We supply police and army bomb squads from a small catalogue. They need a remotely driven bomb disposal robot with a manipulator arm, so that nobody has to walk up to a suspect package. It drives from the van across tarmac or grass, enters buildings, climbs stairs and works in narrow aisles. There it lifts, turns and carries objects, or fires the squad's own disruptor at them.

One operator drives it by camera over the squad's optical fibre, which ends in an expanded-beam coupling. If power or the link fails, the robot must stop and the arm must keep hold of its load. The firing circuit must stay dead until someone at the robot has armed it with a key. The robot works in rain and is charged without being opened. The disruptor is never fitted during full-load lifts.

This is a premium product: reliability and repair in the squad's workshop come before price.

| Need | Target or limit |
|---|---|
| Volume | 80 a year |
| Load at full reach | 11 kg |
| Reach, arm's lifting joint to middle of jaws | at least 1.5 m |
| Jaw opening | at least 250 mm |
| Speed on open, level ground | at least 4.5 km/h |
| Turning | on the spot, on concrete |
| Stairs | up to 35° |
| Width on open ground | at most 850 mm |
| Width in aisles, changed on site without tools | at most 500 mm |
| Length, arm stowed | at most 1,600 mm |
| Mass, without disruptor | at most 280 kg |
| Supply | 24 V on board, 4 h of mixed duty |
| Disruptor | 1 inch (25.4 mm) barrel, recoil 35 N s |
| Battery ventilation on charge | IEC 62485-2 |

## Design

**Wide on the road, narrow in the aisle**

The two widths pull against each other. An 11 kg load held out sideways wants a wide stance, and the aisle allows 500 mm. Tracks alone would pass the aisle but be slow and narrow on the road. Wheels alone would not climb. I use both: a tracked machine 450 mm wide, with four 410 mm tyres that come off by hand and make it 738 mm wide.

Stairs set the length. At 35° the nosings lie about 320 mm apart, so a 450 mm wheelbase cannot always bridge two. A fixed track long enough to do so would be in the way indoors. Four swinging track arms, or flippers, stretch the ground length to 450 + 2 × 386 = 1,222 mm and fold up afterwards.

Turning on the spot sizes the traction. With 250 kg, a scrub friction of 0.6 and tyres 598 mm apart, each side needs 0.6 × 2,450 N × 0.225 / 0.598 × 0.205 = 113 Nm. A 900 W motor gives 2.86 Nm × 23 × 2 × 0.88, or just over 115 Nm, through its gearbox and a 15:30 chain, and 190 Nm at peak. The wheels then turn at 65 rpm, or 5.0 km/h.

The tub between the tracks is only 133 mm wide inside and each motor is 97 mm deep, so the two cannot face each other. I stagger them. The left one drives the front hub and the right one the rear, and the main track carries the drive to the other hub. Each side is the other turned half round, from the same pieces.

**Two motions on one axle**

Wheel and flipper share an axis. The drive hub is hollow and runs on two sealed ball bearings on the flipper's 31.75 mm cross shaft. The shaft therefore ends inside the hub and cannot reach the flipper plate outside the main track. A welded steel crank and an aluminium block carry the torque round the track. The block clears the cleats by about 9 mm, and the flippers swing no further down than vertical: a dozen degrees more and it would meet the track's lower run.

One motor turns each pair. Four separate drives would crowd the tub, and climbing rarely needs left and right apart. To stand up, the flippers take the weight about 14° below level, where half of 250 kg acts on 374 mm: 459 Nm. A 300 W motor through 60:1 and a 30:1 worm gives 615 Nm. The worm's lead angle of 4.8° holds the robot up without power. At the 850 Nm peak, even the 23.75 mm core between the shaft's two opposed keyseats would see 323 MPa in shear, so it is 42CrMo4, which yields in shear at about 430 when quenched and tempered.

Wheel nuts would need a spanner. Instead, a red toggle handle draws a plunger back and lets three balls drop from behind a cone. The latch only keeps the wheel on: a 106 mm steel socket carries its weight, and the heads of the four hub bolts drive it.

**An arm that folds over its own back**

Shoulder to elbow is 638 mm, elbow to wrist 442 mm, and the wrist slides out 150 mm. That puts the middle of the jaws 1.67 m from the shoulder. A neck angled at 55° lifts the elbow, so the forearm folds forward above the upper arm and the stowed arm stays within the robot's length. Linear actuators across the joints would be cheaper, but a plain lever cannot swing the 160° and more that shoulder and elbow need between folded and straight ahead. Both are therefore drums with a 50:1 planetary set behind a self-locking worm motor, and turn 210°.

At full reach the load makes 11 × 9.81 × 1.67 = 180 Nm at the shoulder, and the arm itself about 235 Nm. The shoulder gives 480 Nm. The elbow needs about 195 of its 205 Nm, and wrist pitch about 85 of 110 Nm. The tubes are 50.8 × 66.7 mm with a 6.35 mm wall. Even 750 Nm, the shoulder's peak, bends the plain section at only 33 MPa, and 6061-T6 bears about 115 even beside a weld; the thick wall is there for threads, dowels and welds. The drive cheek is milled in one with its yoke block, so the weld goes round the whole tube instead of sitting beside the hub.

Stability needs care. With 11 kg straight ahead, the centre of gravity lies about 230 mm ahead of the middle, and the front axle is at 225 mm. The front flippers must therefore be down for that lift. They go down first, because raising the robot with the load already held out would use up their drive's rated torque. Sideways it moves about 165 mm, against 299 mm on tyres. On tracks the four wheels are off, and with them about 32 kg, so the same 415 Nm moves it 415 / (9.81 × (247 − 32 + 11)) = 0.187 m, against 198 mm. The 11 mm left, on estimated masses, is enough at best on a level floor. The controller is to let the arm stretch ahead only while the front flippers are down, which it reads from their potentiometer. While the arm reaches out sideways, a tilt sensor on the controller board is to block every move but drawing it in, before the 11 mm is used up. The angle for that has still to be worked out from the height of the centre of gravity, once the robot is weighed; the model doesn't have it.

The jaws stay parallel on 116 mm links. One worm turns both sides, and its 51 Nm gives 51 / (2 × 0.116) = 220 N a jaw. They open to 282 mm. Roll is endless, through a slip ring. The turret turns only 90° each way, so the harness passes its hollow spindle unbroken, with 750 mm of slack below to share the twist.

**Made at eighty a year**

Eighty robots do not pay for dies. Even the 640 toothed drive pulleys a year are turned and milled, since castings would still need their bores, teeth and guide grooves cut. The hull is laser-cut and bent 5052 sheet, which takes the tight bends and welds well. A tub side weighs about 4 kg; in steel of that thickness it would be 12. Welding moves the walls, so the shaft bushes' seats are bored in line afterwards. Arm and turret pieces are mostly milled or turned 6061; the spindles and links are 7075.

Motors, reducers, bronze worm wheels, belts, bearings and tyres are bought. Gear cases, turret and gripper are built on the bench. The tub gets its drives first, then hubs, tracks and flippers, then the upper hull, electrics and arm. The flipper tracks are tensioned from outside by jack screws. Reaching the batteries means undoing 20 deck screws, which I accept because charging goes through a tail socket.

On loss of the link the controller opens the main contactor. Worms and lead screw hold their joints; traction and roll have spring-applied brakes. The firing store is to charge only through the stop button and a key switch. Both are wired to the controller board, but the store's circuit isn't in the model yet and must be drawn.

**Target by target**

- **Load, 11 kg:** met by calculation at shoulder and wrist, straight ahead with the front flippers down and sideways on tyres. The elbow isn't proven: it has only about 10 Nm to spare, on estimated masses, so the forearm must be weighed and may need a stronger motor. Sideways on tracks the load is missed, level floors at best excepted, and the tilt sensor is only to prevent a fall. That lift takes outriggers, or the buyer's answer on whether it is needed, which isn't in yet. The jaws hold it by friction alone if the coefficient is at least 108 / (2 × 220) = 0.25. Loaded and stretched out, the turret's 100 Nm slews it only on slopes up to about 14°.
- **Reach and jaws:** met, 1.67 m and 282 mm.
- **Speed:** met, 5.0 km/h on tyres. On tracks it is 2.3 km/h.
- **Turning:** not shown yet. A friction of 0.6 leaves 2 Nm to spare, but dry concrete grips tyres at about 0.8. That takes 151 Nm, so the motors must be shown to bear this much of their 190 Nm peak, or grow.
- **Stairs:** 250 kg at 35° takes 67 Nm a side on the tracks, so the drive suffices. Grip and balance are to be tested.
- **Widths:** met, 738 and 450 mm, changed without tools.
- **Length:** met, 1,400 mm stowed and 1,442 mm with the flippers level.
- **Mass:** met on estimate. I budgeted 220 kg, but the assemblies add up to about 247 kg; it must be weighed.
- **Running time:** to be tested. Two 12 V, 35 Ah batteries hold 840 Wh, or 210 W over 4 h at best, since that is a 20-hour rating. The duty's mean draw has still to be worked out. Both traction motors at their rated 45 A would empty them in under 25 minutes.
- **Disruptor:** to be tested. The barrel fits, and a polyurethane buffer should hold the recoil to about 8 kN. Two dowels at each face of the mount plate take that off the screws. The barrel lies 94 mm beside the arm's middle, so on the forearm's two dowels, 70 mm apart, a couple of 8 × 94 / 70 = 10.7 kN joins the thrust. The one in the round seat takes 13.4 kN, or 220 MPa in the 6.35 mm tube wall. A shot also twists the arm about the turret with 8 kN × 0.094 m = 750 Nm for a few milliseconds. The turret's drive is good for 200 Nm at peak. The shot also passes 62 mm above the elbow, making 500 Nm against 370, and up to 0.7 m from the shoulder, making 5,600 against 750. How much the arm's inertia takes must be worked out, and slip clutches added if the drives can't bear the rest. Dowel seats and joints need firing tests.
- **Ventilation:** met for the vents' area; the distance between batteries and sparking parts is open. For a block of six cells the standard asks for 28.8 × ∛(6 × 8 × 35) = 342 mm, and the battery plugs, fuses and switches are nearer, so they must be shown not to spark on charge, or be walled off. The area it asks for is 28 × 0.05 × 12 × 8 × 35 / 1,000 = 4.7 cm²; two 26 mm vents each way give 10.6 cm².
- **Rain:** to be tested. Gaskets and lip seals guard the hull, the turret, the shoulder and the elbow, but the ring potentiometers of shoulder and elbow lie outside their seals, and the wrist's slide is open at the back, where the roll motor, its plug and the slip ring are only sheltered. The other arm motors, the actuator and the lamp stand in the open. Water on a bare potentiometer falsifies the joint's angle, so both are sealed foil potentiometers, pressed by a round-tipped plunger. The arm's motors, actuator, lamp and plugs are bought sealed to IP65. A curved aluminium cover, 0.5 mm thick and bedded in sealant, closes the roll housing's window and slot over the slip ring. It goes on once the slip ring's pin and plug are home. A spray test is due. The closed tub cools its motors only through its walls, so that test should include a long drive.
- **Price:** not costed.

design.py (build123d, millimetres) builds the pieces and their assembly, and ends with product, the parts list, where each made piece names the folder of its shop programs. Part 1 of 6:

FILE: design.py
"""The front is at -x."""

from collections import defaultdict
from contextlib import contextmanager
from functools import cache
from math import acos, asin, atan2, cos, degrees, dist, hypot, pi, radians, sin, sqrt, tan

from build123d import *


# Stock thicknesses
GAUGE_14, GAUGE_11, SHEET, QUARTER, THREE_EIGHTHS, HALF = 1.9, 3.04, 4.76, 6.35, 9.53, 12.7
LEAD_IN, PLAY, K5, N7, TIGHT, END_PLAY = 0.5, 0.06, 0.01, 0.02, 0.08, 0.2
EDGE_BREAK = 0.3  # on the cut edges that a hand meets
BUSH_PLAY, SHIM = 0.12, 0.2  # a bush loses half of this play as it is pressed in
CLEARANCE = {3: 3.4, 4: 4.5, 5: 5.5, 6: 6.6, 8: 9, 10: 11, 12: 13}
PITCH = {3: 0.5, 4: 0.7, 5: 0.8, 6: 1, 8: 1.25, 10: 1.5, 12: 1.75, 16: 1.5, 20: 1.5, 32: 1.5, 40: 1.5}

FRONT_RISE, REAR_RISE, UPPER_RISE, FORE_RISE, WRIST_DROP, HAND_ROLL, LINK_SPREAD = 24, 12, 4, 4, 2.5, 4, 49
DRIVEN_TURN, FOLLOWER_TURN = 162, 180  # of the two hubs of a side, whose pulleys stand half a tooth apart

# Tub
AXLE_X, AXLE_Z = 225, 205
TUB_X, TUB_Y, TUB_BOTTOM, TUB_TOP, TUB_CORNER, WELD_LAND = 305, 76, 125, 403, 45, 7
TUB_INSIDE = TUB_Y - THREE_EIGHTHS
FLOOR_SCREWS = [(x, s * (TUB_Y - THREE_EIGHTHS / 2)) for x in (-232, -205, -172, 172, 205, 232) for s in (-1, 1)]
FLOOR_DOWELS, FLOOR_DOWEL_D = [(s * 140, s * (THREE_EIGHTHS / 2 - TUB_Y)) for s in (1, -1)], 4
MOTOR_AT, MOTOR_BOLTS, MOTOR_PILOT = (-55, 185), (60, 60), 40
CHAIN_ROLLER_AT, CHAIN_ROLLER_SIZE, CHAIN_SETTING = (-112, 244), (10, 30, 15), (-29, 3)  # its travel takes up 3% of the chain's length
CHAIN_SLIDE, CHAIN_SLIDE_WEB, CHAIN_SLIDE_SCREWS = (30, 11.5), 5, (166, 184)
MID_IDLER, MID_ROLLERS, PAD_SCREWS, TRACK_SETTING = (0, 231.5), [(30, 148), (105, 148)], [(75, 250), (75, 175)], 5
SKID_SPAN, SKID_SCREWS = (-140, -8), (-118, -74, -30)
AMPLIFIER_AT, AMPLIFIER_SCREWS = (-240, 295), (80, 70)
STOP_LUG_AT, STOP_LUG, STOP_LUG_FOOT, STOP_BOLT_OUT, STOP_BOLT_HEAD = (155, 350), 26, 40, 26, 5.3
FRONT_STOP = 76  # the front idlers are still 5 clear of the side boxes there

# Upper hull
NOSE_X, BULKHEAD_X, BOX_FRONT, BOX_REAR, TAIL_X = -385, -264, -174, 110, 298
HULL_Y, BOX_Y = 146, 205
FLOOR_TOP, SHELF_TOP, FRAME_TOP, FRAME_WIDTH, GASKET, GASKET_GAP = TUB_TOP + SHEET, 492, 549, 24, 1.5, 1
WALL_TOP, LID_BOTTOM = FRAME_TOP - QUARTER, FRAME_TOP + GASKET_GAP
WALL_HEIGHT, DECK = WALL_TOP - FLOOR_TOP, LID_BOTTOM + GAUGE_11
DECK_SCREWS = [(x, s * y) for x, y in ((-250, 62), (-250, 126), (-214, 132), (-160, 170), (-121, 191), (57, 191), (96, 170), (154, 132), (272, 132), (284, 54)) for s in (-1, 1)]
BATTERY, BATTERY_AT, BATTERY_ROOM, STRAP_SPAN, STRAP_WIDTH = (195, 156, 130), (-25, 100), 2, 226, 40
BATTERY_POSTS, BATTERY_PLUG_AT, BATTERY_PLUG, BATTERY_PLUG_SCREWS = [(-65, 100), (65, 100)], (-156, 102), (16, 82, 35), [(0, -22), (0, -8)]
GUARD_AT, GUARD_SCREWS, SIDE_SCREWS = (-30, 190), 150, [(-120, 76), (120, 76), (0, 35), (0, 97)]
TRAY_X, TRAY, TRAY_FEET, TRAY_LIFT = 185, (164, 240), (150, 216), 15
BOARD, BOARD_HOLES, BOARD_Y, BOARD_THICK, BOARD_STEP = (130, 90), (120, 80), 73, 1.6, 25
PLUG_PITCH, PLUG_REACH, FIRING_PLUG_X, ARMING_PLUG_X, MICRO_PITCH = 36, 10, -28, -46, 3
CONTACTOR_AT, BUS_BAR_AT, CONVERTER_AT, UNIT_SCREWS = (-202, -99), (-205, 48), (-205, 100), 56
FUSE_AT, BRANCH_FUSES_AT, DIODE_AT, DIODE_SCREWS = (-32, 522), (-104, 522), (-104, 488), 30  # on the bulkhead
POST_X, POST, POST_SADDLE, POST_SCREWS, SPEAKER_SCREWS = 208, (22.225, 63.5, 160), (-27, 148), (-14, 14), [(10, 30), (10, 80)]
LUG_Y, LUG_Z, LUG_SCREWS = 40, 526, 16
TAIL_PLUG, SHELL_24_SCREWS, SHELL_24_HOLE = (-100, 447), (34.9, 34.9), 35.5
HARNESS_SCREWS, HARNESS_HOLE = (31.75, 31.75), 32.5
FIBRE_PLUG, STOP_BUTTON, ARMING_SWITCH, ISOLATOR, ISOLATOR_SCREWS = (-50, 430), (100, 434), (45, 434), (0, 522), 36
AIR_INLETS, AIR_OUTLETS, BREATHER_HOLE, BREATHER_BORE = [(-145, -166), (-145, 166)], [(76, 520), (104, 486)], 32.5, 26
NOSE_CAMERA_Z, HARNESS_Z, MOTOR_WINDOW, BULKHEAD_PORTS, GROMMET_AT = 443.5, 434, 34, [(-34, 464), (34, 464)], (255, -37)
HATCH, HATCH_SCREWS = (150, 47), [(y, z) for y in (-83, -28, 28, 83) for z in (-29, 29)]

# Running gear; _Y sizes are measured from the middle plane
SHAFT_D, SHAFT_Y, SHAFT_KEY, WHEEL_KEY, CRANK_KEY = 31.75, 192, 8, 63, 45
BUSH_D, BUSH_PILOT, BUSH_Y, BUSH_FLANGE = 56, 55, 56, 2
SHAFT_SEAL, POT_CIRCLE, POT_THICK = (SHAFT_D, 44.45, 4.8), 46, 12
CRANK_Y, CRANK_THICK, CRANK_BOLTS = TUB_Y + BUSH_FLANGE + END_PLAY, THREE_EIGHTHS, [(134, v) for v in (-24, 0, 24)]
HUB_Y, HUB_END, HUB_D, HUB_BEARING_Y, HUB_BOLTS, SLEEVE_D = 94, 196, 70, 126, 88, 106
MAIN_Y, PLATE_Y, FLIPPER_Y = 110, 159, 174
PLATE_FACE = PLATE_Y + THREE_EIGHTHS
PAD_FACE, PAD_SEAT = MAIN_Y - (FLIPPER_Y - PLATE_FACE), 15.5
# Tracks and pulleys: ISO 17396 T20, with a K13 guide along the middle
BELT_PITCH, PITCH_LINE, BELT_TOOTH, BELT_GUIDE, PULLEY_GROOVE, GUIDE_GROOVE = 20, 1.425, (10.15, 5, 40), (13, 6.5, 40), (12.6, 6, 50), (14, 7, 40)  # width, height, angle
PULLEY_TEETH, PULLEY_WIDTH, PULLEY_FLANGE, PULLEY_WEB, PULLEY_RECESS, PULLEY_HOLES, TIP_HOLES = 30, 48, 3, 8, 120, 146, 138
PULLEY_R = round(PULLEY_TEETH * BELT_PITCH / (2 * pi) - PITCH_LINE, 2)
TOOTH_TIP_R = PULLEY_R - BELT_TOOTH[1]
TRACK_WIDTH, TRACK_THICK, CLEAT, CLEAT_PITCH = 41, 5, 11, 51
FLIPPER, IDLER_AT, ROLLERS_AT, IDLER_R, ROLLER_R, IDLER_LENGTH = 386, (211, 69), [(250, -57), (160, -57)], 30, 32, 54
TIP_SCREWS, TIP_BEARING_Z, TIP_HOLE_D, TIP_DISH, AXLE_SOCKET = 50, 16, 28, 1, 8
TENSION_BLOCK, TENSION_WIDTH, TENSION_TONGUE, TENSION_TOP, TENSION_LIP, TENSION_SCREWS, JACK_SCREWS = 11, 72, 24, 14, 4, [(-21, -17), (21, -17)], 62
CHAIN_PITCH, CHAIN_ROLLER, CHAIN_WIDTH, SPROCKET_WIDTH, MOTOR_TEETH, HUB_TEETH = 12.7, 8.5, 17, 7, 15, 30  # ISO 606 08B
TYRE_D, TYRE_Y, RIM_DISC_Y, RIM_DISC, RIM_BORE, STUD_CIRCLE = 410, 299, 287, 3, 54, 101.6  # 8 inch rim, 4 studs on 4 inches
SOCKET_Y, SOCKET_LENGTH, SOCKET_NOSE = FLIPPER_Y + PULLEY_WEB, 34, (49.5, 9)  # it ends flush with the idlers, so that the robot is 450 wide without its wheels
WHEEL_HUB_Y, LATCH_Y, LATCH_DISC = SOCKET_Y + SOCKET_LENGTH, RIM_DISC_Y + RIM_DISC + 5, 5

# Wheel latch, outward from the face of its disc
BARREL_D, BARREL_BORE, BARREL_THREAD, BARREL_FLANGE_Z, BARREL_END, PLUNGER_D, BALL_D, BALL_Z = 28, 14.5, 17, -12, -93.5, 14.4, 9.525, -78
TOGGLE_NOSE, TOGGLE_STROKE, TOGGLE_PIVOT, TOGGLE_PIN, TOGGLE_CRANK, PAST_CENTRE = 20, 14, (-14, 56), (0, 18), 14.5, 4

# Bearings: bore, outside, width
BEARINGS = {"R20": (31.75, 57.15, 12.7), "3204": (20, 47, 20.6), "32005": (25, 47, 15), "7002": (15, 32, 9), "7000": (10, 26, 8), "6805": (25, 37, 7),
            "6207": (35, 72, 17), "6808": (40, 52, 7), "6821": (105, 130, 13), "QJ210": (50, 90, 20), "71812": (60, 78, 10)}
SEATS = {size: outside - (N7 if outside > 32 else K5) for size, (_, outside, _) in BEARINGS.items()}

# Worm sets: module, wheel's teeth, worm's pitch diameter, wheel's face, worm's threaded length
FLIPPER_SET, TURRET_SET, GRIPPER_SET = (4, 30, 48, 36, 64), (2, 40, 24, 18, 40), (1.5, 32, 20, 14, 26)
WORM_BEVEL = 2.3  # modules


def lead_angle(gears):
    return asin(gears[0] / gears[2])


def worm_lead(gears):
    return pi * gears[0] / cos(lead_angle(gears))


def wheel_radius(gears):
    return gears[1] * worm_lead(gears) / (2 * pi)


def centres(gears):
    return wheel_radius(gears) + gears[2] / 2


# Flipper gear case, from the middle of its wheel: +x toward the worm, +y up, +z away from the tub's wall
GEAR_Y, CASE_R, CASE_ROOM, CASE_TOP, CASE_FACE, WORM_SHOULDER, WORM_HEXAGON = 26, 74, 67, 75, 35, 44, 19
CARRIER_D, CARRIER_FLANGE, CARRIER_BOLTS, CASE_BOLTS, CASE_DOWEL, CASE_DOWEL_D = 58, 12, (54, 54), 92, (46, -62), 12
ANVIL_WAY, CASE_CAP_D, CASE_CAP_WIDTH = 40, 42, 7

# Turret
TURRET_X, TURRET_BLOCK, TURRET_FLANGE, TURRET_FEET, TURRET_SCREWS = -337, (132, 180, 51), 7, (84, 202), (114, 164)
TURRET_FLOOR, TURRET_WORM_Z, TURRET_MOTOR_EARS, TURRET_COVER, RETAINER_SCREWS, TURRET_SEAL = 11, 27, 52, 10, (77, 77), (60, 80, 8)
TURRET_BOSS_D, TURRET_BOSS, TURRET_SEAT_DEPTH = 84, 24, 24
TURRET_JOURNAL, TURRET_HUB_END, TURRET_KEY, TURRET_KEY_Z, TURRET_NUT = 42, -13, (12, 32), 7, (40, 58, 9)  # from the middle of the worm wheel
COVER_Z = SHELF_TOP + TURRET_BLOCK[2]
PLATTER_Z, PLATTER_TOP, STOP_PINS = 574, 592, (58, 112)
PEDESTAL_Z, PEDESTAL_FLANGE, PEDESTAL_BOLTS, DRUM_BOLTS = PLATTER_TOP + HALF, 9, (58, 80), (56, 20)
SHOULDER_Z, GLAND_AT, GLAND_TILT, GLAND_HEIGHT, GLAND_REACH, GLAND_DEPTH = 701, (0, -46, 625), 15, 22, 30, 7.5
HARNESS_WAY, MOTOR_WAY = 15, (7, 9)
RISER_SCREWS, BRACKET_SCREWS, DOVETAIL_SCREWS = [(166, -42), (204, -42)], [(239, -84), (239, -106)], [(268, -72), (350, -72)]
RAIL_TOP, RAIL_THICK, RAIL_STEP, RAIL_EDGE, KEEPER_SCREWS = 667.5, 18, 5, -115.5, (266, 309, 352)
JUNCTION_AT, JUNCTION_SCREWS = (199, -96), [(-17, -12), (17, 12)]

# Drum joints, along their axis from the drum's middle: outside, bore, foot's depth, cover screws' circle and size
SHOULDER_DRUM, ELBOW_DRUM, SHOULDER_BOSS, ELBOW_BOSS = (148, 118, 76, 133, 5), (124, 94, 64, 110, 4), 66, 52
DRUM_HALF, DRUM_FOOT, COVER_FACE, BOSS_D, GEARBOX_DEPTH, REDUCER_FACE = 32, 76, 38, 65, 40, 7
RING_SCREWS, CHEEK_BOLTS, DOWEL_D, GEARBOX_SCREWS, WIPER_R = 84, 44, 6, (38, 38), 44
CHEEK_Z = COVER_FACE + GAUGE_11 + END_PLAY
YOKE_FROM, CHEEK_END, YOKE_TO, YOKE_HEIGHT, YOKE_SCREWS = 78, 92, 102, 72, [(85, -22), (85, 0), (85, 22)]

# Arm
ARM_TUBE, ARM_WALL = (50.8, 66.675), QUARTER
ARM_SIDE, ARM_TOP = ARM_TUBE[0] / 2, ARM_TUBE[1] / 2
NECK_AT, NECK_LENGTH, NECK_ANGLE, FOREARM = 560, 122, 55, 442
CRADLES, CRADLE_SCREWS, CLAMP_AT, SPARE_SCREWS = [(151, 0), (258, 180)], [(28, -12), (28, 12)], 118, [(362, -12), (362, 12)]
UPPER_GLAND, UPPER_PORT, NECK_GLAND, FORE_GLAND, PORT_D = 215, 490, (33, -10), 205, 25
TERMINALS_AT, MOUNT_AT, MOUNT_SCREWS, BOX_SCREWS = (245, -21), 163, (60, 26), [(-28, -72), (0, -72), (28, -72)]
MOUNT_DOWEL, MOUNT_DOWELS, BOX_DOWELS, DOWEL_PROUD = (9.525, 15.875), [(-35, 0), (35, 0)], [(-14, -72), (14, -72)], 7
CLEAT_AT, CLEAT_SCREWS, BOX_HEIGHT = (78, -84), 24, 62
NECK_BOLT, SCREEN_SCREW, CORD_CLAMP_AT, CORD_CLAMP, CORD_CLAMP_SCREWS, CORD_D = (46, -20), (266, 14), (-8, -12), (28, 16, 18), 18, 3.5
GUIDE_AT, GUIDE_ARC = (55, 0, 28), [(9, 0, 0), (27, 0, 13), (66, 0, 138)]

# Wrist and gripper, forward from the pitch axis
WRIST_BASE, WRIST_CHEEK_Y, WRIST_CHEEK_R, WRIST_CHEEK_SCREWS, WRIST_WAY = -123, 51, 40, (-30, 30), (12, 26)
WRIST_TUBE, SLIDE_TUBE, SLIDE_WALL, WRIST_SPAN, SLIDE_SPAN, STROKE = 88.9, 69.85, 3.175, (-88, 145), (-106, 180), 150
WRIST_SEAT = BEARINGS["6805"][1] + PLAY / 2  # a sliding fit for the outer rings
TRUNNION_THICK, TRUNNION_SCREWS, PITCH_MOTOR_SCREWS = 5.5, (88, 34), (44, 44)
OVAL_SCREWS, CHANNEL_START, CHANNEL_WIDTH, CHANNEL_DEPTHS = [(26, 0), (-101, -12), (-101, 12)], (-108, 0), 17, (4.5, 2)  # in cheek and cover
PAD_THICK, PAD_SHIM, SLIDE_PAD_SCREWS, SIDE_PAD_SCREWS = 4.05, 0.61, [(x, y) for x in (-55, 112) for y in (-24, 24)], [(x, y) for x in (-85, 10) for y in (-21, 21)]
FRONT_FACE, ROLL_SCREWS, BULKHEAD_SPAN = SLIDE_SPAN[1] + HALF, (37, 73), (76, 92)
ACTUATOR_AT, ACTUATOR_SCREWS, ROD_PIN = (28, 65), [(-71, 10), (-12, 10)], 186.35
STAND_SCREWS, CAMERA_SCREWS, CAMERA_Z, LAMP_AT = [(28, -2), (68, -2)], [(98, -12), (124, -12)], 64, (50, -24)
CAMERA_PLUG, ACTUATOR_PORT, CAMERA_PORT = (82, -2, 28), (-82.5, 22), (-76, -10)
WRIST_PORTS = [(ACTUATOR_PORT, 4.2, 6.6), (CAMERA_PORT, 5, 9)]  # with their grommets' bores and holes
ROLL_MOTOR_SCREWS, ROLL_MOTOR_LENGTH, SLIP_RING_CIRCLE, ROLL_BARREL, ROLL_BORE, GRIPPER_PLUG = 40, 160, 41, 60, 53, 5.8
PALM_FACE, PALM_FRONT, PALM_HALF, PALM_TOP, PALM_FLOOR, PALM_BOLTS = 222, 294, 27, 21, -13, (46, 36)
PALM_LID_SCREWS = [(x, s * y) for x, y in ((288, 15), (280, 62)) for s in (-1, 1)]
DRIVE_PIVOT, GUIDE_OFFSET, LINK, FINGER_FACE = (259, centres(GRIPPER_SET)), (-17, 29), 116, 9
LINK_Z, PIN_ROD, PIN_HOLE = PALM_HALF + END_PLAY, 9.525, 9.6

ALU, ALU_SHEET, ALU_HARD, STEEL, WELDABLE, ALLOY, STAINLESS, BRONZE, ACETAL = ("aluminium 6061-T6", "aluminium 5052-H32", "aluminium 7075-T6", "steel C45", "structural steel S355",
                                                                              "alloy steel 42CrMo4", "stainless steel 304", "phosphor bronze", "acetal (POM)")
BRIGHT, HULL_GREY, DARK_GREY = "aluminium", "#9b9ea0 paint", "#62666a paint"
X, Y, Z = Vector(1, 0, 0), Vector(0, 1, 0), Vector(0, 0, 1)


# ---------------------------------------------------------------- the list of pieces

PIECES = {}


def piece_name(function):
    return function.__name__.removeprefix("make_").replace("_", " ").capitalize()


def made(material, finish=BRIGHT, **more):
    """Lists make_<piece>() as a piece that the shop makes."""
    def listed(function):
        PIECES[piece_name(function)] = {"folder": function.__name__.removeprefix("make_"), "material": material, "finish": finish, **more}
        return cache(function)
    return listed


def bought(name, finish, grams, **more):
    """Lists make_<piece>() as a part that is bought."""
    def listed(function):
        PIECES[piece_name(function)] = {"bought": name, "finish": finish, "grams": grams, **more}
        return cache(function)
    return listed


def thread(m, start, way, length, male=False):
    return {"male": male, "d": m, "pitch": PITCH[m], "from": list(start), "to": list(Vector(start) + way * length)}


# ---------------------------------------------------------------- patterns and features, used inside BuildPart

def polar(r, angle):
    return r * cos(radians(angle)), r * sin(radians(angle))


def circle_of(d, count, start=0):
    return [polar(d / 2, start + 360 * k / count) for k in range(count)]


def corners(size, middle=(0, 0)):
    return [(middle[0] + a * size[0] / 2, middle[1] + b * size[1] / 2) for a in (-1, 1) for b in (-1, 1)]


def pair(span, middle=(0, 0)):
    return [(middle[0] + a * span / 2, middle[1]) for a in (-1, 1)]


def about(middle, points):
    return [(middle[0] + x, middle[1] + y) for x, y in points]


def at_x(x, points):
    return [(x, *p) for p in points]


def at_y(y, points):
    return [(p[0], y, p[1]) for p in points]


def at_z(z, points):
    return [(*p, z) for p in points]


def both_sides(half):
    return [*half, *[(x, -y, *radius) for x, y, *radius in reversed(half)]]


def outline(points):
    """A face through (x, y) or (x, y, corner radius)."""
    flat = [p[:2] for p in points]
    turning = sum(a[0] * b[1] - a[1] * b[0] for a, b in zip(flat, flat[1:] + flat[:1]))
    with BuildSketch() as sketch:
        Polygon(*(flat if turning > 0 else flat[::-1]), align=None)
        for x, y, r in (p for p in points if len(p) == 3):
            fillet(sketch.vertices().sort_by_distance((x, y, 0))[0], r)
    return sketch.sketch


def oblong(a, b, width):
    with BuildSketch() as sketch:
        with Locations(((a[0] + b[0]) / 2, (a[1] + b[1]) / 2)):
            SlotCenterToCenter(dist(a, b), width, rotation=degrees(atan2(b[1] - a[1], b[0] - a[0])))
    return sketch.sketch


def rectangle(x0, x1, y0, y1, r=0):
    return outline([(x, y, r) if r else (x, y) for x, y in ((x0, y0), (x1, y0), (x1, y1), (x0, y1))])


def disc(d, middle=(0, 0)):
    with BuildSketch() as sketch:
        with Locations(middle):
            Circle(d / 2)
    return sketch.sketch


def hexagon(across):
    return outline(circle_of(across / cos(pi / 6), 6))


def flatted(d, across):
    with BuildSketch() as sketch:
        Circle(d / 2)
        Rectangle(2 * d, across, mode=Mode.INTERSECT)
    return sketch.sketch


def pad(sketch, start, end, along=Z, mode=Mode.ADD):
    """Extrudes a sketch from start to end. Its coordinates are (x, y) along Z, (x, z) along Y and (y, z) along X."""
    plane = Plane.XY if along is Z else Plane.XZ if along is Y else Plane.YZ
    extrude(Pos(along * start) * (plane * sketch), amount=end - start, dir=along, mode=mode)


def pocket(sketch, start, end, along=Z):
    pad(sketch, start, end, along, Mode.SUBTRACT)


def revolved(profile, mode=Mode.ADD):
    """Revolves (radius, z) about Z."""
    revolve(Plane.XZ * outline(profile), Axis.Z, mode=mode)


def turned(start, outside, inside=(), edge=LEAD_IN):
    """A stepped round body along Z. Steps are (diameter, up to z); every outer corner gets the lead-in chamfer."""
    def side(steps):
        ends = [start, *(z for _, z in steps)]
        return [Vector(d / 2, z) for k, (d, _) in enumerate(steps) for z in ends[k:k + 2]]
    loop = side(outside) + side(inside or [(0, outside[-1][1])])[::-1]
    profile = []
    for a, b, c in zip(loop[-1:] + loop, loop, loop[1:] + loop[:1]):
        if edge and b.X > 0 and (b - a).cross(c - b).Z > 0 and min((b - a).length, (c - b).length) > 2.2 * edge:
            profile += [b + (a - b).normalized() * edge, b + (c - b).normalized() * edge]
        else:
            profile.append(b)
    revolved([(p.X, p.Y) for p in profile])


def holes(points, out, profile):
    """Cuts a revolved hole, (radius, depth) from its mouth down, at each point; out points away from the metal."""
    section = Face(Wire.make_polygon([(0, 0, 0), *((r, 0, -depth) for r, depth in profile)]))
    tool = Solid.revolve(section, 360, Axis.Z)
    add([Plane(p, z_dir=out).location * tool for p in points], mode=Mode.SUBTRACT)


def drill(points, out, d, depth, blind=False):
    holes(points, out, [(d / 2, 0), (d / 2, depth), (0, depth + 0.3 * d * blind)])


def lead_in_bore(point, out, d, depth):
    holes([point], out, [(d / 2 + LEAD_IN, 0), (d / 2, LEAD_IN), (d / 2, depth), (0, depth)])


def lead_in_holes(points, out, d, depth, edge=LEAD_IN):
    holes(points, out, [(d / 2 + edge, 0), (d / 2, edge), (d / 2, depth), (0, depth + 0.3 * d)])


def clear(points, out, m, depth):
    drill(points, out, CLEARANCE[m], depth)


def tap_through(points, out, m, depth):
    drill(points, out, m, depth)


def tap(points, out, m, depth):
    """A blind thread, drilled three pitches deeper."""
    core, drilled = round(m - PITCH[m] + 0.001, 1), depth + 3 * PITCH[m]
    holes(points, out, [(m / 2, 0), (m / 2, depth), (core / 2, depth), (core / 2, drilled), (0, drilled + 0.3 * core)])


def countersink(points, out, m, depth):
    head, hole = 1.12 * m, CLEARANCE[m] / 2  # ISO 10642
    holes(points, out, [(head, 0), (hole, head - hole), (hole, depth), (0, depth)])


def counterbore(points, out, m, sunk, depth):
    head, hole = {3: 6.5, 4: 8.5, 5: 9.5, 6: 11.5, 8: 15}[m] / 2, CLEARANCE[m] / 2
    holes(points, out, [(head, 0), (head, sunk), (hole, sunk), (hole, depth), (0, depth)])


def screw_heads(points, out, d):
    """The heads of a bought unit's own screws."""
    for p in points:
        extrude(Plane(p, z_dir=out) * (disc(d) - hexagon(0.4 * d)), amount=0.3 * d)


def folded(path, thick, width):
    """Sheet bent along a centre line in XY, with an inside radius of 1.5 thicknesses, from z = 0 to width."""
    points = [Vector(p) for p in path]
    ways = [(b - a).normalized() for a, b in zip(points, points[1:])]
    sides = []
    for side in (1, -1):
        row = []
        for p, before, after in zip(points, ways[:1] + ways, ways + ways[-1:]):
            q, turn = p + Z.cross(before + after) * (side * thick / 2 / (1 + before.dot(after))), before.cross(after).Z
            row.append((q.X, q.Y, thick * (1.5 if turn * side > 0 else 2.5)) if abs(turn) > 1e-6 else (q.X, q.Y))
        sides += row[::side]
    pad(outline(sides), 0, width)


def box_tube(size, wall, start, end):
    """Square-cornered aluminium tube along X."""
    w, h = size[0] / 2, size[1] / 2
    pad(rectangle(-w, w, -h, h), start, end, X)
    pocket(rectangle(wall - w, w - wall, wall - h, h - wall), start, end, X)


KEYS = {4: (4, 2.5, 1.8), 8: (7, 4, 3.3), 12: (8, 5, 3.3)}  # DIN 6885 by width: height, depth in the shaft, depth in the hub
OPPOSED = (1, -1)


def keyway(bore, width, start, end, sides=(1,)):
    for s in sides:
        pocket(rectangle(0, s * (bore / 2 + KEYS[width][2]), -width / 2, width / 2), start, end)


def keyseat(shaft, width, length, z, sides=(1,)):
    seat = oblong((0, z - (length - width) / 2), (0, z + (length - width) / 2), width)
    for s in sides:
        pocket(seat, *sorted((s * (shaft / 2 - KEYS[width][1]), s * (shaft / 2 + 1))), X)


def wheel_teeth(gears):
    """A throated worm wheel about z = 0, one tooth on +x. Each gap is the room that the right-handed worm sweeps, with a tenth of a module of backlash."""
    module, count, d, face, _ = gears
    radius, span, lead = wheel_radius(gears), centres(gears), worm_lead(gears)
    rim = radius + 1.5 * module

    def flank(r, z, side):
        reached = []
        for turn in (k / 200 for k in range(-140, 141)):
            near = span - r * cos(turn)
            if (height := hypot(near, z) - d / 2) < 1.6 * module:
                thread_face = lead * atan2(z, near) / (2 * pi) + side * (lead / 4 + 0.05 * module - height * tan(radians(20)))
                reached.append(side * (turn - (r * sin(turn) - thread_face) / radius))
        return Vector(*polar(r, degrees(side * max(reached))), z)

    def section(z):
        root, top = span - sqrt((d / 2 + 1.2 * module) ** 2 - z ** 2), rim + 0.1 * module
        left, right = ([flank(r, z, side) for r in (root, (root + top) / 2, top)] for side in (-1, 1))
        return Wire([Edge.make_three_point_arc(*left), Edge.make_line(left[2], right[2]), Edge.make_three_point_arc(*right[::-1]), Edge.make_line(right[0], left[0])])
    gap = Solid.make_loft([section(k * (face + 0.4) / 6) for k in range(-3, 4)])
    Cylinder(rim, face)
    Torus(span, d / 2 - module, mode=Mode.SUBTRACT)
    add([Rot(0, 0, 360 * (k + 0.5) / count) * gap for k in range(count)], mode=Mode.SUBTRACT, clean=False)


def worm_wheel(gears, bore):
    return f"throated worm wheel, aluminium bronze CuAl10Ni, module {gears[0]}, {gears[1]} teeth, keyed bore {bore}"


def worm_thread(gears):
    """Bevels both ends, so that the thread runs out blunt, and cuts one right-handed start; at z = 0 its groove lies on +x."""
    module, _, d, _, length = gears
    tip, bevel = d / 2 + module, WORM_BEVEL * module
    for s in (-1, 1):
        revolved([(tip - bevel, s * length / 2), (tip + 1, s * length / 2), (tip + 1, s * (length / 2 - bevel - 1))], Mode.SUBTRACT)
    lead, slope = worm_lead(gears), tan(radians(20))
    flank = [(d / 2 + k * module, lead / 4 + k * module * slope) for k in (-1.25, 1.2)]
    groove = Face(Wire.make_polygon([(r, 0, z) for r, z in both_sides(flank)]))
    turn = Solid.sweep(groove, Wire([Edge.make_helix(lead, lead, d / 2)]), is_frenet=True)
    count = int(length / 2 / lead + 1.5)
    for k in range(-count, count):
        add(Pos(0, 0, k * lead) * turn, mode=Mode.SUBTRACT, clean=False)


def sprocket_radius(count):
    return CHAIN_PITCH / (2 * sin(pi / count))


def sprocket_teeth(count):
    """Cuts roller seats through z = 0 to the sprocket's width, one of them on +x."""
    radius, seat, flare = sprocket_radius(count), CHAIN_ROLLER / 2 + 0.1, radians(28)
    apex = radius - seat / sin(flare)
    gap = outline([(apex, 0, seat), (radius + 4, (radius + 4 - apex) * tan(flare)), (radius + 4, (apex - radius - 4) * tan(flare))])
    tool = Solid.extrude(gap.face(), Z * SPROCKET_WIDTH)
    add([Rot(0, 0, 360 * k / count) * tool for k in range(count)], mode=Mode.SUBTRACT)


def wrap(wheels, grow=0):
    """The way of a band round (x, y, radius), counter-clockwise; a negative radius presses on its back."""
    wheels = [(Vector(x, y), r + grow) for x, y, r in wheels]
    runs = []
    for (a, ra), (b, rb) in zip(wheels, wheels[1:] + wheels[:1]):
        runs.append(degrees(atan2((b - a).Y, (b - a).X) - acos((ra - rb) / (b - a).length)))
    edges = []
    for k, (middle, r) in enumerate(wheels):
        come, leave, (ahead, r_ahead) = runs[k - 1], runs[k], wheels[(k + 1) % len(wheels)]
        sweep_angle = (leave - come) % 360 - 360 * (r < 0)
        edges.append(Edge.make_three_point_arc(*(middle + polar(r, come + sweep_angle * f) for f in (0, 0.5, 1))))
        edges.append(Edge.make_line(middle + polar(r, leave), ahead + polar(r_ahead, leave)))
    return Wire(edges)


def vee(size, foot=1):
    """A tooth or groove of (width, height, angle), as (across, height), carried on into the foot that it stands on."""
    width, height, angle = size
    return [(s * (width / 2 - h * tan(radians(angle / 2))), h) for s, h in ((-1, -foot), (-1, height), (1, height), (1, -foot))]


def track(wheels):
    """A toothed and cleated belt about z = 0; one tooth stands where it leaves the first wheel."""
    back, land, cords = (wrap(wheels, grow) for grow in (TRACK_THICK, 0, PITCH_LINE))
    cleats, teeth, first = round(back.length / CLEAT_PITCH), round(cords.length / BELT_PITCH), cords.edges()[0].length / cords.length

    def patch(line, share, points):
        spot, way = line.position_at(share % 1), line.tangent_at(share % 1)
        return Face(Wire.make_polygon([spot + way * a + way.cross(Z) * b for a, b in points]))
    with BuildSketch() as sketch:
        add(Face(back, [land]))
        add([patch(back, (k + 0.4) / cleats, ((-14, -3), (-10, CLEAT), (10, CLEAT), (14, -3))) for k in range(cleats)])
        add([patch(back, (k + 0.9) / cleats, ((0, -1.2), (-1.4, 1), (1.4, 1))) for k in range(cleats)], mode=Mode.SUBTRACT)  # a seam between the cleats
        add([patch(cords, first + k / teeth, [(a, -PITCH_LINE - h) for a, h in vee(BELT_TOOTH)[::-1]]) for k in range(teeth)])
    pad(sketch.sketch, -TRACK_WIDTH / 2, TRACK_WIDTH / 2)
    start, inward = land.position_at(0), Z.cross(land.tangent_at(0))
    sweep(Face(Wire.make_polygon([start + Z * a + inward * h for a, h in vee(BELT_GUIDE)])), land)


def guide_groove():
    revolved([(PULLEY_R - h, PULLEY_WIDTH / 2 + a) for a, h in vee(GUIDE_GROOVE)], Mode.SUBTRACT)


# ---------------------------------------------------------------- standard parts

SCREWS = {"Cap screw": "ISO4762", "Flat screw": "ISO10642", "Button screw": "ISO7380", "Hex bolt": "ISO4017", "Set screw": "ISO4026", "Stud": "ROD"}
CAP, FLAT, BUTTON, HEX, SET, STUD = SCREWS


@cache
def make_screw(kind, m, length):
    shank = [(0, -length), (0.4 * m, -length), (m / 2, 0.1 * m - length)]
    head = {3: 5.5, 4: 7, 5: 8.5, 6: 10, 8: 13, 10: 16}[m] / 2
    key, small_key = {3: (2.5, 2), 4: (3, 2.5), 5: (4, 3), 6: (5, 4), 8: (6, 5), 10: (8, 6)}[m]
    with BuildPart() as part:
        if kind == CAP:
            revolved([*shank, (m / 2, 0), (head, 0), (head, 0.9 * m), (0.9 * head, m), (0, m)])
            pocket(hexagon(key), 0.45 * m, m)
        elif kind == FLAT:
            revolved([*shank, (m / 2, -0.62 * m), (1.12 * m, 0), (0, 0)])
            pocket(hexagon(small_key), -0.44 * m, 0)
        elif kind == BUTTON:
            revolved([*shank, (m / 2, 0), (0.95 * m, 0), (0.95 * m, 0.08 * m), (0.75 * m, 0.36 * m), (0.42 * m, 0.55 * m), (0, 0.55 * m)])
            pocket(hexagon(small_key), 0.15 * m, m)
        else:
            revolved([*shank, (m / 2, 0), (0, 0)])
        if kind == HEX:
            pad(hexagon(2 * head), 0, 0.66 * m)
        if kind == SET:
            pocket(hexagon(m / 2), -m / 2, 0)
    return part.part


@cache
def make_inner_ring(size):
    bore, outside, width = BEARINGS[size]
    with BuildPart() as part:
        turned(0, [(bore + 0.32 * (outside - bore), width)], [(bore - K5, width)], edge=0.3)
    return part.part


@cache
def make_outer_ring(size):
    bore, outside, width = BEARINGS[size]
    with BuildPart() as part:
        turned(0, [(outside, width)], [(bore + 0.32 * (outside - bore) + 0.1, width)], edge=0.3)
    return part.part


@cache
def make_lip_seal(bore, outside, width):
    r, rim = bore / 2 - 0.2, outside / 2 + 0.1
    with BuildPart() as part:
        revolved([(rim, 0), (rim, width), (r + 1, width), (r, 1.5), (r, 0.5), (r + 2, 0.5), (r + 2.5, width - 1.5), (rim - 1.5, width - 1.5), (rim - 1.5, 0)])
    return part.part


@cache
def make_shim(bore, outside):
    with BuildPart() as part:
        turned(0, [(outside - 0.2, SHIM)], [(bore, SHIM)], edge=0)
    return part.part


@cache
def make_grommet(bore, hole, wall):
    with BuildPart() as part:
        turned(-1.2, [(hole + 2, 0), (hole, wall), (hole + 3, wall + 1.5)], [(bore, wall + 1.5)])
    return part.part


@cache
def make_key(width, length):
    with BuildPart() as part:
        pad(oblong((0, (width - length) / 2), (0, (length - width) / 2), width), 0, KEYS[width][0], X)
    return part.part


def nut(m, across, height):
    corner, chamfer_height = 0.58 * across, across / 16
    pad(hexagon(across), 0, height)
    revolved([(m / 2, 0), (across / 2, 0), (corner, chamfer_height), (corner, height - chamfer_height), (across / 2, height), (m / 2, height)], Mode.INTERSECT)


@bought("ISO4032 M10", "zinc steel", 10)
def make_wheel_nut():
    with BuildPart() as part:
        nut(10, 16, 8.4)
    return part.part


@bought("ISO4035 M12", "zinc steel", 9)
def make_roller_nut():
    with BuildPart() as part:
        nut(12, 18, 6)
    return part.part


@bought("ISO4032 M8", "zinc steel", 5)
def make_stop_nut():
    with BuildPart() as part:
        nut(8, 13, 6.8)
    return part.part


WASHER = 1.6


@bought("ISO7089 M8", "zinc steel", 1.8)
def make_washer():
    with BuildPart() as part:
        turned(0, [(16, WASHER)], [(8.4, WASHER)], edge=0)
    return part.part


@bought("ISO4032 M4", "zinc steel", 1)
def make_post_nut():
    with BuildPart() as part:
        nut(4, 7, 3.2)
    return part.part


POT = "hollow-shaft potentiometer 10 k, 1 1/4 inch bore"


@bought(POT, "black plastic", 45)
def make_pot_case():
    with BuildPart() as part:
        turned(0, [(54, POT_THICK)], [(38.1, POT_THICK)])
        clear(at_z(POT_THICK, pair(POT_CIRCLE)), Z, 3, POT_THICK)
    return part.part


@bought(POT, "white plastic", 10)
def make_pot_rotor():
    with BuildPart() as part:
        turned(0.5, [(38, POT_THICK)], [(SHAFT_D - TIGHT, POT_THICK)])
    return part.part


# ---------------------------------------------------------------- hull

CASE_HOLES = circle_of(CASE_BOLTS, 6, 30)
BELLY_PATH = [(s * x, z) for s in (-1, 1) for x, z in [(TUB_X - SHEET / 2, TUB_TOP), (TUB_X - SHEET / 2, TUB_BOTTOM + TUB_CORNER), (TUB_X - TUB_CORNER, TUB_BOTTOM + SHEET / 2)][::-s]]
BOX_PATH = both_sides([(HULL_Y - SHEET, (BOX_REAR - BOX_FRONT - SHEET) / 2), (BOX_Y - SHEET / 2, (BOX_REAR - BOX_FRONT - SHEET) / 2)])
TAIL_PATH = both_sides([(BOX_REAR, HULL_Y - SHEET / 2), (TAIL_X - SHEET / 2, HULL_Y - SHEET / 2)])
STRAP_SIDE, FOAM = (BATTERY[0] + GAUGE_14) / 2 + BATTERY_ROOM, 3
STRAP_PATH = both_sides([(GAUGE_14 / 2, STRAP_SPAN / 2 + 9), (GAUGE_14 / 2, STRAP_SIDE), (BATTERY[2] + BATTERY_ROOM + GAUGE_14 / 2, STRAP_SIDE)])
GUARD_PATH = [(-10, -GAUGE_14 / 2), (19, -GAUGE_14 / 2), (19, -20)]


def hull_plan(front, inset=0):
    """The hull from above: narrow at both ends, wide over the batteries."""
    r = 2.5 * SHEET
    return outline(both_sides([(front + inset, HULL_Y - inset), (BOX_FRONT + inset, HULL_Y - inset), (BOX_FRONT + inset, BOX_Y - inset, r),
                               (BOX_REAR - inset, BOX_Y - inset, r), (BOX_REAR - inset, HULL_Y - inset), (TAIL_X - inset, HULL_Y - inset, r)]))


@made(ALU_SHEET, HULL_GREY)
def make_tub_side():  # flush with the belly underneath, 19 above the back of the track
    end, low, t = TUB_X + WELD_LAND, TUB_BOTTOM, THREE_EIGHTHS
    with BuildPart() as part:
        pad(outline([(-end, TUB_TOP), (-end, low + TUB_CORNER, 20), (TUB_CORNER - end, low, 20), (end - TUB_CORNER, low, 20), (end, low + TUB_CORNER, 20), (end, TUB_TOP)]), 0, t)
        drill(at_z(t, pair(2 * AXLE_X, (0, AXLE_Z))), Z, BUSH_D, t)
        drill([(*MOTOR_AT, t)], Z, MOTOR_PILOT + 0.2, t)  # the motor's pilot takes the pull of the chain
        clear(at_z(t, corners(MOTOR_BOLTS, MOTOR_AT)), Z, 8, t)
        tap_through([(CHAIN_ROLLER_AT[0], z, t) for z in CHAIN_SLIDE_SCREWS], Z, 8, t)
        countersink(at_z(t, about((AXLE_X, AXLE_Z), CASE_HOLES)), Z, 8, t)
        drill([(AXLE_X - CASE_DOWEL[0], AXLE_Z + CASE_DOWEL[1], t)], Z, CASE_DOWEL_D, t)
        drill([(FLOOR_DOWELS[0][0], TUB_TOP, t / 2)], Y, FLOOR_DOWEL_D, 12, blind=True)
        countersink(at_z(t, corners(AMPLIFIER_SCREWS, AMPLIFIER_AT)), Z, 5, t)
        tap_through(at_z(t, PAD_SCREWS), Z, 8, t)
        tap([(x, TUB_TOP, t / 2) for x, _ in FLOOR_SCREWS[::2]], Y, 5, 14)
    return part.part


@made(ALU_SHEET, HULL_GREY)
def make_tub_belly():
    with BuildPart() as part:
        folded(BELLY_PATH, SHEET, 2 * TUB_INSIDE)
    return part.part


@made(ALU_SHEET, HULL_GREY, threads=[thread(8, (0, 0, THREE_EIGHTHS), -Z, THREE_EIGHTHS)])
def make_stop_lug():
    """Its bolt stops a flipper's crank: a front one by its ear, short of the side boxes, and a rear one just past upright."""
    with BuildPart() as part:
        pad(outline(both_sides([(-STOP_LUG / 2, STOP_LUG_FOOT / 2), (STOP_LUG / 2, STOP_LUG / 2, 6)])), 0, THREE_EIGHTHS)
        tap_through([(0, 0, THREE_EIGHTHS)], Z, 8, THREE_EIGHTHS)
    return part.part


MAIN_MIDDLE, SKID_THICK = MAIN_Y + PULLEY_WIDTH / 2, TUB_BOTTOM - AXLE_Z + TOOTH_TIP_R
SKID_GROOVE = SKID_THICK + BELT_TOOTH[1] - GUIDE_GROOVE[1]


@made(ALU, HULL_GREY)
def make_skid_ledge():  # reaches out under the chain
    x, half = CHAIN_ROLLER_AT[0], CHAIN_SLIDE[0] / 2 + 2
    with BuildPart() as part:
        pad(outline([(SKID_SPAN[0] - 14, -TUB_Y), *((end, -MAIN_MIDDLE - TRACK_WIDTH / 2, 4) for end in SKID_SPAN), (SKID_SPAN[1], -TUB_Y)]), 0, HALF)
        pocket(rectangle(x - half, x + half, -TUB_Y - CHAIN_SLIDE[1] - 2, 0, 5), 0, HALF)  # passes the chain slide
        tap_through([(x, -MAIN_MIDDLE, HALF) for x in SKID_SCREWS], Z, 5, HALF)
    return part.part


@made(ACETAL, "black plastic")
def make_track_skid():  # backs the main track's lower run where the chain leaves no room for a roller
    (start, end), ramp = SKID_SPAN, (12, 3)
    with BuildPart() as part:
        pad(outline([(start, 0), (start, ramp[1] - SKID_THICK), (start + ramp[0], -SKID_THICK, 30), (end - ramp[0], -SKID_THICK, 30), (end, ramp[1] - SKID_THICK), (end, 0)]),
            -TRACK_WIDTH / 2, TRACK_WIDTH / 2)
        pocket(rectangle(start, end, -SKID_THICK, -SKID_GROOVE), -GUIDE_GROOVE[0] / 2, GUIDE_GROOVE[0] / 2)
        countersink([(x, -SKID_GROOVE, 0) for x in SKID_SCREWS], -Y, 5, SKID_GROOVE)
    return part.part


@made(ALU_SHEET, HULL_GREY)
def make_hull_floor():
    straps = corners((STRAP_SPAN, 2 * BATTERY_AT[1]), (BATTERY_AT[0], 0))
    guards = corners((GUARD_SCREWS, 2 * GUARD_AT[1]), (GUARD_AT[0], 0))
    units = [p for middle in (CONTACTOR_AT, BUS_BAR_AT, CONVERTER_AT) for p in pair(UNIT_SCREWS, middle)] + both_sides(about(BATTERY_PLUG_AT, BATTERY_PLUG_SCREWS))
    with BuildPart() as part:
        pad(hull_plan(NOSE_X), 0, SHEET)
        pad(rectangle(0, TUB_X + WELD_LAND, -TUB_Y, TUB_Y, 4), 0, SHEET)  # laps over the tub's rear wall
        drill(at_z(SHEET, FLOOR_DOWELS), Z, FLOOR_DOWEL_D + 0.3, SHEET)
        pocket(rectangle(-250, -180, -63, -28, 8), 0, SHEET)  # cable ways into the tub
        pocket(rectangle(76, 290, -64, 64, 8), 0, SHEET)
        drill(at_z(SHEET, AIR_INLETS), Z, BREATHER_HOLE, SHEET)
        clear(at_z(SHEET, FLOOR_SCREWS), Z, 5, SHEET)
        tap_through(at_z(SHEET, straps + guards + units + corners(TRAY_FEET, (TRAY_X, 0))), Z, 4, SHEET)
    return part.part


@bought("dowel pin ISO 8734 4 x 16", "stainless steel", 1.6)
def make_floor_dowel():
    with BuildPart() as part:
        turned(-11.5, [(FLOOR_DOWEL_D + N7, 4.5)])
    return part.part


@made(ALU_SHEET, HULL_GREY)
def make_nose_cheek():
    with BuildPart() as part:
        pad(outline([(NOSE_X, FLOOR_TOP), (BOX_FRONT, FLOOR_TOP), (BOX_FRONT, WALL_TOP), (BULKHEAD_X, WALL_TOP), (NOSE_X, SHELF_TOP + 5)]), 0, SHEET)
    return part.part


@made(ALU_SHEET, HULL_GREY)
def make_side_box():
    with BuildPart() as part:
        folded(BOX_PATH, SHEET, WALL_HEIGHT)
        tap_through(at_x(BOX_Y, SIDE_SCREWS), X, 3, SHEET)  # spare fixings, each shut by its screw
    return part.part

@made(ALU_SHEET, HULL_GREY)
def make_tail_wall():
    def on_wall(points):
        return [(TAIL_X, y, z - FLOOR_TOP) for y, z in points]
    with BuildPart() as part:
        folded(TAIL_PATH, SHEET, WALL_HEIGHT)
        drill(on_wall([TAIL_PLUG]), X, SHELL_24_HOLE, SHEET)  # MIL-DTL-5015 shell 24
        tap_through(on_wall(corners(SHELL_24_SCREWS, TAIL_PLUG)), X, 4, SHEET)
        tap_through(on_wall([FIBRE_PLUG, STOP_BUTTON, ARMING_SWITCH]), X, 20, SHEET)
        drill(on_wall(AIR_OUTLETS), X, BREATHER_HOLE, SHEET)
        drill(on_wall([ISOLATOR]), X, 22.5, SHEET)
        clear(on_wall(pair(ISOLATOR_SCREWS, ISOLATOR)), X, 5, SHEET)
        clear(on_wall([p for s in (-1, 1) for p in pair(LUG_SCREWS, (s * LUG_Y, LUG_Z))]), X, 5, SHEET)
    return part.part


@made(ALU_SHEET, HULL_GREY)
def make_bulkhead():
    y, z = centres(TURRET_SET), SHELF_TOP + TURRET_WORM_Z
    with BuildPart() as part:
        pad(rectangle(SHEET - HULL_Y, HULL_Y - SHEET, FLOOR_TOP, WALL_TOP), 0, SHEET)
        pocket(rectangle(y - MOTOR_WINDOW, y + MOTOR_WINDOW, z - 22, z + 40, 6), 0, SHEET)  # for the turret motor
        drill([(0, HARNESS_Z, SHEET)], Z, HARNESS_HOLE, SHEET)  # MIL-DTL-26482 shell 22
        tap_through(at_z(SHEET, corners(HARNESS_SCREWS, (0, HARNESS_Z))), Z, 3, SHEET)
        tap_through(at_z(SHEET, pair(UNIT_SCREWS, FUSE_AT) + pair(UNIT_SCREWS, BRANCH_FUSES_AT) + pair(DIODE_SCREWS, DIODE_AT)), Z, 4, SHEET)
        drill(at_z(SHEET, BULKHEAD_PORTS), Z, 9, SHEET)  # cable ways
    return part.part


@made(ALU_SHEET, HULL_GREY)
def make_nose_plate():
    with BuildPart() as part:
        pad(rectangle(SHEET - HULL_Y, HULL_Y - SHEET, FLOOR_TOP, SHELF_TOP - HALF), 0, SHEET)
        pocket(Pos(0, NOSE_CAMERA_Z) * rectangle(-HATCH[0] / 2, HATCH[0] / 2, -HATCH[1] / 2, HATCH[1] / 2, 8), 0, SHEET)
        tap_through(at_z(SHEET, about((0, NOSE_CAMERA_Z), HATCH_SCREWS)), Z, 4, SHEET)
    return part.part


@made(ALU_SHEET, HULL_GREY)
def make_nose_hatch():  # carries the driving camera, and lets a hand reach the harness under the turret
    with BuildPart() as part:
        pad(rectangle(-90, 90, -34.5, 34.5, 5), 0, SHEET)
        tap_through([(0, 0, SHEET)], Z, 20, SHEET)
        clear(at_z(SHEET, HATCH_SCREWS), Z, 4, SHEET)
    return part.part


@made(ALU_SHEET, HULL_GREY)
def make_nose_shelf():
    with BuildPart() as part:
        pad(rectangle(NOSE_X, BULKHEAD_X, SHEET - HULL_Y, HULL_Y - SHEET), 0, HALF)
        drill([(TURRET_X, 0, HALF)], Z, TURRET_BOSS_D + 0.5, HALF)
        tap_through(at_z(HALF, corners(TURRET_FEET, (TURRET_X + 10, 0))), Z, 8, HALF)
    return part.part


@made(ALU_SHEET, HULL_GREY)
def make_tow_eye():
    with BuildPart() as part:
        pad(outline([(0, 0), (0, -62, 2), (56, -62, 2), (56, 0)]), 0, THREE_EIGHTHS)
        drill([(13, -49, THREE_EIGHTHS)], Z, 13, THREE_EIGHTHS)
    return part.part


@made(ALU_SHEET, HULL_GREY)
def make_deck_frame():
    with BuildPart() as part:
        pad(hull_plan(BULKHEAD_X), 0, QUARTER)
        pocket(hull_plan(BULKHEAD_X, FRAME_WIDTH), 0, QUARTER)
        tap_through(at_z(QUARTER, DECK_SCREWS), Z, 5, QUARTER)
    return part.part


@made("foam", "black rubber")
def make_deck_gasket():
    """Closed-cell EPDM, squeezed by a third."""
    with BuildPart() as part:
        pad(hull_plan(BULKHEAD_X), 0, GASKET)
        pocket(hull_plan(BULKHEAD_X, FRAME_WIDTH), 0, GASKET)
        drill(at_z(GASKET, DECK_SCREWS), Z, 10.5, GASKET)
    return part.part


@bought("ISO7089 M5", "stainless steel", 0.4)
def make_gasket_stop():
    with BuildPart() as part:
        turned(0, [(10, GASKET_GAP)], [(5.3, GASKET_GAP)], edge=0)
    return part.part


def collar(thick):
    pad(rectangle(-40, 40, -26.8, 29.5, 3), 0, thick)
    pocket(rectangle(-MOTOR_WINDOW, MOTOR_WINDOW, -21.7, 21.7, 6), 0, thick)


@made(ALU_SHEET, HULL_GREY)
def make_motor_collar():
    with BuildPart() as part:
        collar(SHEET)
    return part.part


@made("foam", "black rubber")
def make_collar_gasket():  # seals the bulkhead's window against the turret block, squeezed by 30%
    with BuildPart() as part:
        collar(3.2)
    return part.part


@made(ALU_SHEET)
def make_deck_lid():
    with BuildPart() as part:
        pad(hull_plan(BULKHEAD_X), 0, GAUGE_11)
        clear(at_z(GAUGE_11, DECK_SCREWS), Z, 5, GAUGE_11)
        clear([(POST_X, y, GAUGE_11) for y in POST_SCREWS], Z, 6, GAUGE_11)
        drill([(*GROMMET_AT, GAUGE_11)], Z, 9.5, GAUGE_11)  # the speaker's lead
    return part.part


@made(ALU_SHEET)
def make_track_guard():
    """The tabbed strip under each side box."""
    with BuildPart() as part:
        folded(GUARD_PATH, GAUGE_14, 200)
        for z in (58, 142):
            pocket(outline([(-21, z - 12), (-21, z + 12), (-7, z + 6), (-7, z - 6)]), 10, 25, X)
        clear([(0, 0, 100 + s * GUARD_SCREWS / 2) for s in (-1, 1)], Y, 4, GAUGE_14)
    return part.part


def setting_slots(screws, width, start, end):
    for x, y in screws:
        pocket(oblong((x, y - TRACK_SETTING), (x, y + TRACK_SETTING), width), start, end)


@made(ALU, HULL_GREY, threads=[thread(12, (*p, PAD_FACE - TUB_Y), -Z, PAD_FACE - TUB_Y) for p in (MID_IDLER, *MID_ROLLERS)])
def make_idler_pad():  # slides down to tension the main track; its screws lie clear of idler, rollers and track
    t = PAD_FACE - TUB_Y
    with BuildPart() as part:
        pad(outline([(-19, 245, 10), (17, 134, 10), (119, 134, 10), (119, 156, 10), (89, 186, 10), (89, 272, 10)]), 0, t)
        pocket(outline([(20, 236, 8), (24, 170, 8), (58, 170, 8), (58, 246, 8)]), 0, t)
        tap_through(at_z(t, [MID_IDLER, *MID_ROLLERS]), Z, 12, t)
        setting_slots(PAD_SCREWS, CLEARANCE[8], 0, t)
        setting_slots(PAD_SCREWS, 15, PAD_SEAT, t)
    return part.part


@made(ALU)
def make_rest_post():
    with BuildPart() as part:
        Box(*POST, align=(Align.CENTER, Align.CENTER, Align.MIN))
        pocket(rectangle(-POST[0], POST[0], POST_SADDLE[0], POST[1]), POST_SADDLE[1], POST[2])  # leaves a cheek beside the stowed arm
        tap([(0, y, 0) for y in POST_SCREWS], -Z, 6, 15)
        clear(at_x(POST[0] / 2, SPEAKER_SCREWS), X, 5, POST[0])
    return part.part


@bought("FOOT 16x3", "black rubber", 1)
def make_rest_bumper():
    with BuildPart() as part:
        revolved([(0, 0), (8, 0), (6.7, -3), (0, -3)])
    return part.part


@bought("weatherproof speaker with microphone, 12 V 10 W", "black plastic", 450, threads=[thread(5, p, -X, 10) for p in at_x(0, SPEAKER_SCREWS)])
def make_speaker():
    with BuildPart() as part:
        pad(rectangle(-48, 0, -12, 88, 3), 2, 102)
        for k in range(12):
            pad(rectangle(-52, -30, -13, 89, 3), 5 + 8 * k, 10 + 8 * k)
        tap(at_x(0, SPEAKER_SCREWS), X, 5, 10)
    return part.part


SPEAKER_LEAD, SPEAKER_PLUG = [Vector(255, 72, 562), Vector(292, 30, 566)], (8, 20)
SPEAKER_PLUG_AT = (SPEAKER_LEAD[0] + SPEAKER_LEAD[1]) / 2


@bought("keyed in-line plug and socket, 4 poles, sealed", "white plastic", 3)
def make_speaker_plug():
    d, length = SPEAKER_PLUG
    with BuildPart() as part:
        turned(-length / 2, [(d - 1.5, -2), (d, length / 2)], [(4, length / 2)])
    return part.part


@made(ALU)
def make_reel_lug():
    with BuildPart() as part:
        pad(rectangle(-14.29, 14.29, -12.7, 12.7), 0, 70, X)
        tap(at_x(0, pair(LUG_SCREWS)), -X, 5, 13)
        drill([(50, 0, 12.7)], Z, 6.6, 25.4)
    return part.part


@bought("ball-lock pin 1/4 inch with pull ring", "stainless steel", 18)
def make_reel_pin():
    with BuildPart() as part:
        turned(-42, [(6.35, 0), (10, 9)])
        with Locations((0, 0, 19)):
            Torus(14, 1, rotation=(90, 0, 0))
    return part.part


# ---------------------------------------------------------------- electrics

@bought("sealed AGM lead-acid battery 12 V 35 Ah, group U1, with M6 insert terminals, 162 high over them", "dark grey plastic", 11500)
def make_battery():  # lies on its side, terminals outward; its leads are bolted on before it goes in
    with BuildPart() as part:
        pad(rectangle(-BATTERY[0] / 2, BATTERY[0] / 2, 0, BATTERY[2], 5), -BATTERY[1] / 2, BATTERY[1] / 2, Y)
        for post in BATTERY_POSTS:
            pad(disc(16, post), 0, BATTERY[1] / 2 + 6, Y)
    return part.part


@bought("insulating boot for an M6 battery terminal and its lug", "black rubber", 6, material="rubber EPDM")
def make_terminal_boot():
    with BuildPart() as part:
        turned(0, [(26, 14)], [(15.6, 11), (0, 14)], edge=1)
    return part.part


@bought("keyed two-pole battery plug with its socket, 120 A, for 16 mm2", "red plastic", 70)
def make_battery_plug():
    width, length, height = BATTERY_PLUG
    with BuildPart() as part:
        pad(rectangle(-width / 2, width / 2, -length / 2, 0, 1), 0, height)
        pad(rectangle(1 - width / 2, width / 2 - 1, -2, length / 2, 1), 1, height - 1)
        clear(at_z(height, BATTERY_PLUG_SCREWS), Z, 4, height)
    return part.part


@made(ALU, HULL_GREY)
def make_battery_chock():
    with BuildPart() as part:
        pad(rectangle(-HALF / 2, HALF / 2, 0, HALF), -50, 50, X)
    return part.part


@made(ALU_SHEET)
def make_battery_strap():
    with BuildPart() as part:
        folded(STRAP_PATH, GAUGE_14, STRAP_WIDTH)
        clear(at_x(GAUGE_14, pair(STRAP_SPAN, (0, STRAP_WIDTH / 2))), X, 4, GAUGE_14)
    return part.part


@bought("self-adhesive foam strip 40 x 3", "black rubber", 6, material="foam")
def make_strap_pad():
    side, r = BATTERY[0] / 2 + BATTERY_ROOM, 1.5 * GAUGE_14
    with BuildPart() as part:
        pad(outline([(-side, -100), (-side, 0, r), (side, 0, r), (side, -100)]), -STRAP_WIDTH / 2, STRAP_WIDTH / 2, Y)
        pocket(rectangle(FOAM - side, side - FOAM, -100, -FOAM), -STRAP_WIDTH / 2, STRAP_WIDTH / 2, Y)
    return part.part


@bought("self-adhesive foam strip 12 x 3", "black rubber", 1, material="foam")
def make_chock_pad():
    with BuildPart() as part:
        pad(rectangle(-50, 50, -6, 6), 0, FOAM)
    return part.part


@made(ALU_SHEET)
def make_electronics_tray():
    with BuildPart() as part:
        pad(rectangle(-TRAY[0] / 2, TRAY[0] / 2, -TRAY[1] / 2, TRAY[1] / 2, 10), 0, GAUGE_11)
        pocket(oblong((-45, 0), (55, 0), 30), 0, GAUGE_11)
        clear(at_z(GAUGE_11, corners(TRAY_FEET)), Z, 4, GAUGE_11)
        tap_through(at_z(GAUGE_11, [p for s in (-1, 1) for p in corners(BOARD_HOLES, (0, s * BOARD_Y))]), Z, 3, GAUGE_11)
    return part.part


@bought("anti-vibration mount 15 x 15, M4 male and female", "black rubber", 8, threads=[thread(4, (0, 0, 0), -Z, 6, True), thread(4, (0, 0, TRAY_LIFT), -Z, 7)])
def make_tray_mount():
    with BuildPart() as part:
        turned(-6, [(4, 0), (15, TRAY_LIFT)])
        tap([(0, 0, TRAY_LIFT)], Z, 4, 7)
    return part.part


@bought("hexagon spacer M3 x 25, male and female", "brass", 5, threads=[thread(3, (0, 0, 0), -Z, 6, True), thread(3, (0, 0, BOARD_STEP), -Z, 8)])
def make_board_spacer():
    with BuildPart() as part:
        pad(hexagon(5.5), 0, BOARD_STEP)
        pad(disc(3), -6, 0)
        tap([(0, 0, BOARD_STEP)], Z, 3, 8)
    return part.part


def bare_board():
    pad(rectangle(-BOARD[0] / 2, BOARD[0] / 2, -BOARD[1] / 2, BOARD[1] / 2), 0, BOARD_THICK)
    drill(at_z(BOARD_THICK, corners(BOARD_HOLES)), Z, 3.2, BOARD_THICK)


@made("FR4", "green plastic")
def make_driver_board():  # three bridges
    with BuildPart() as part:
        bare_board()
    return part.part
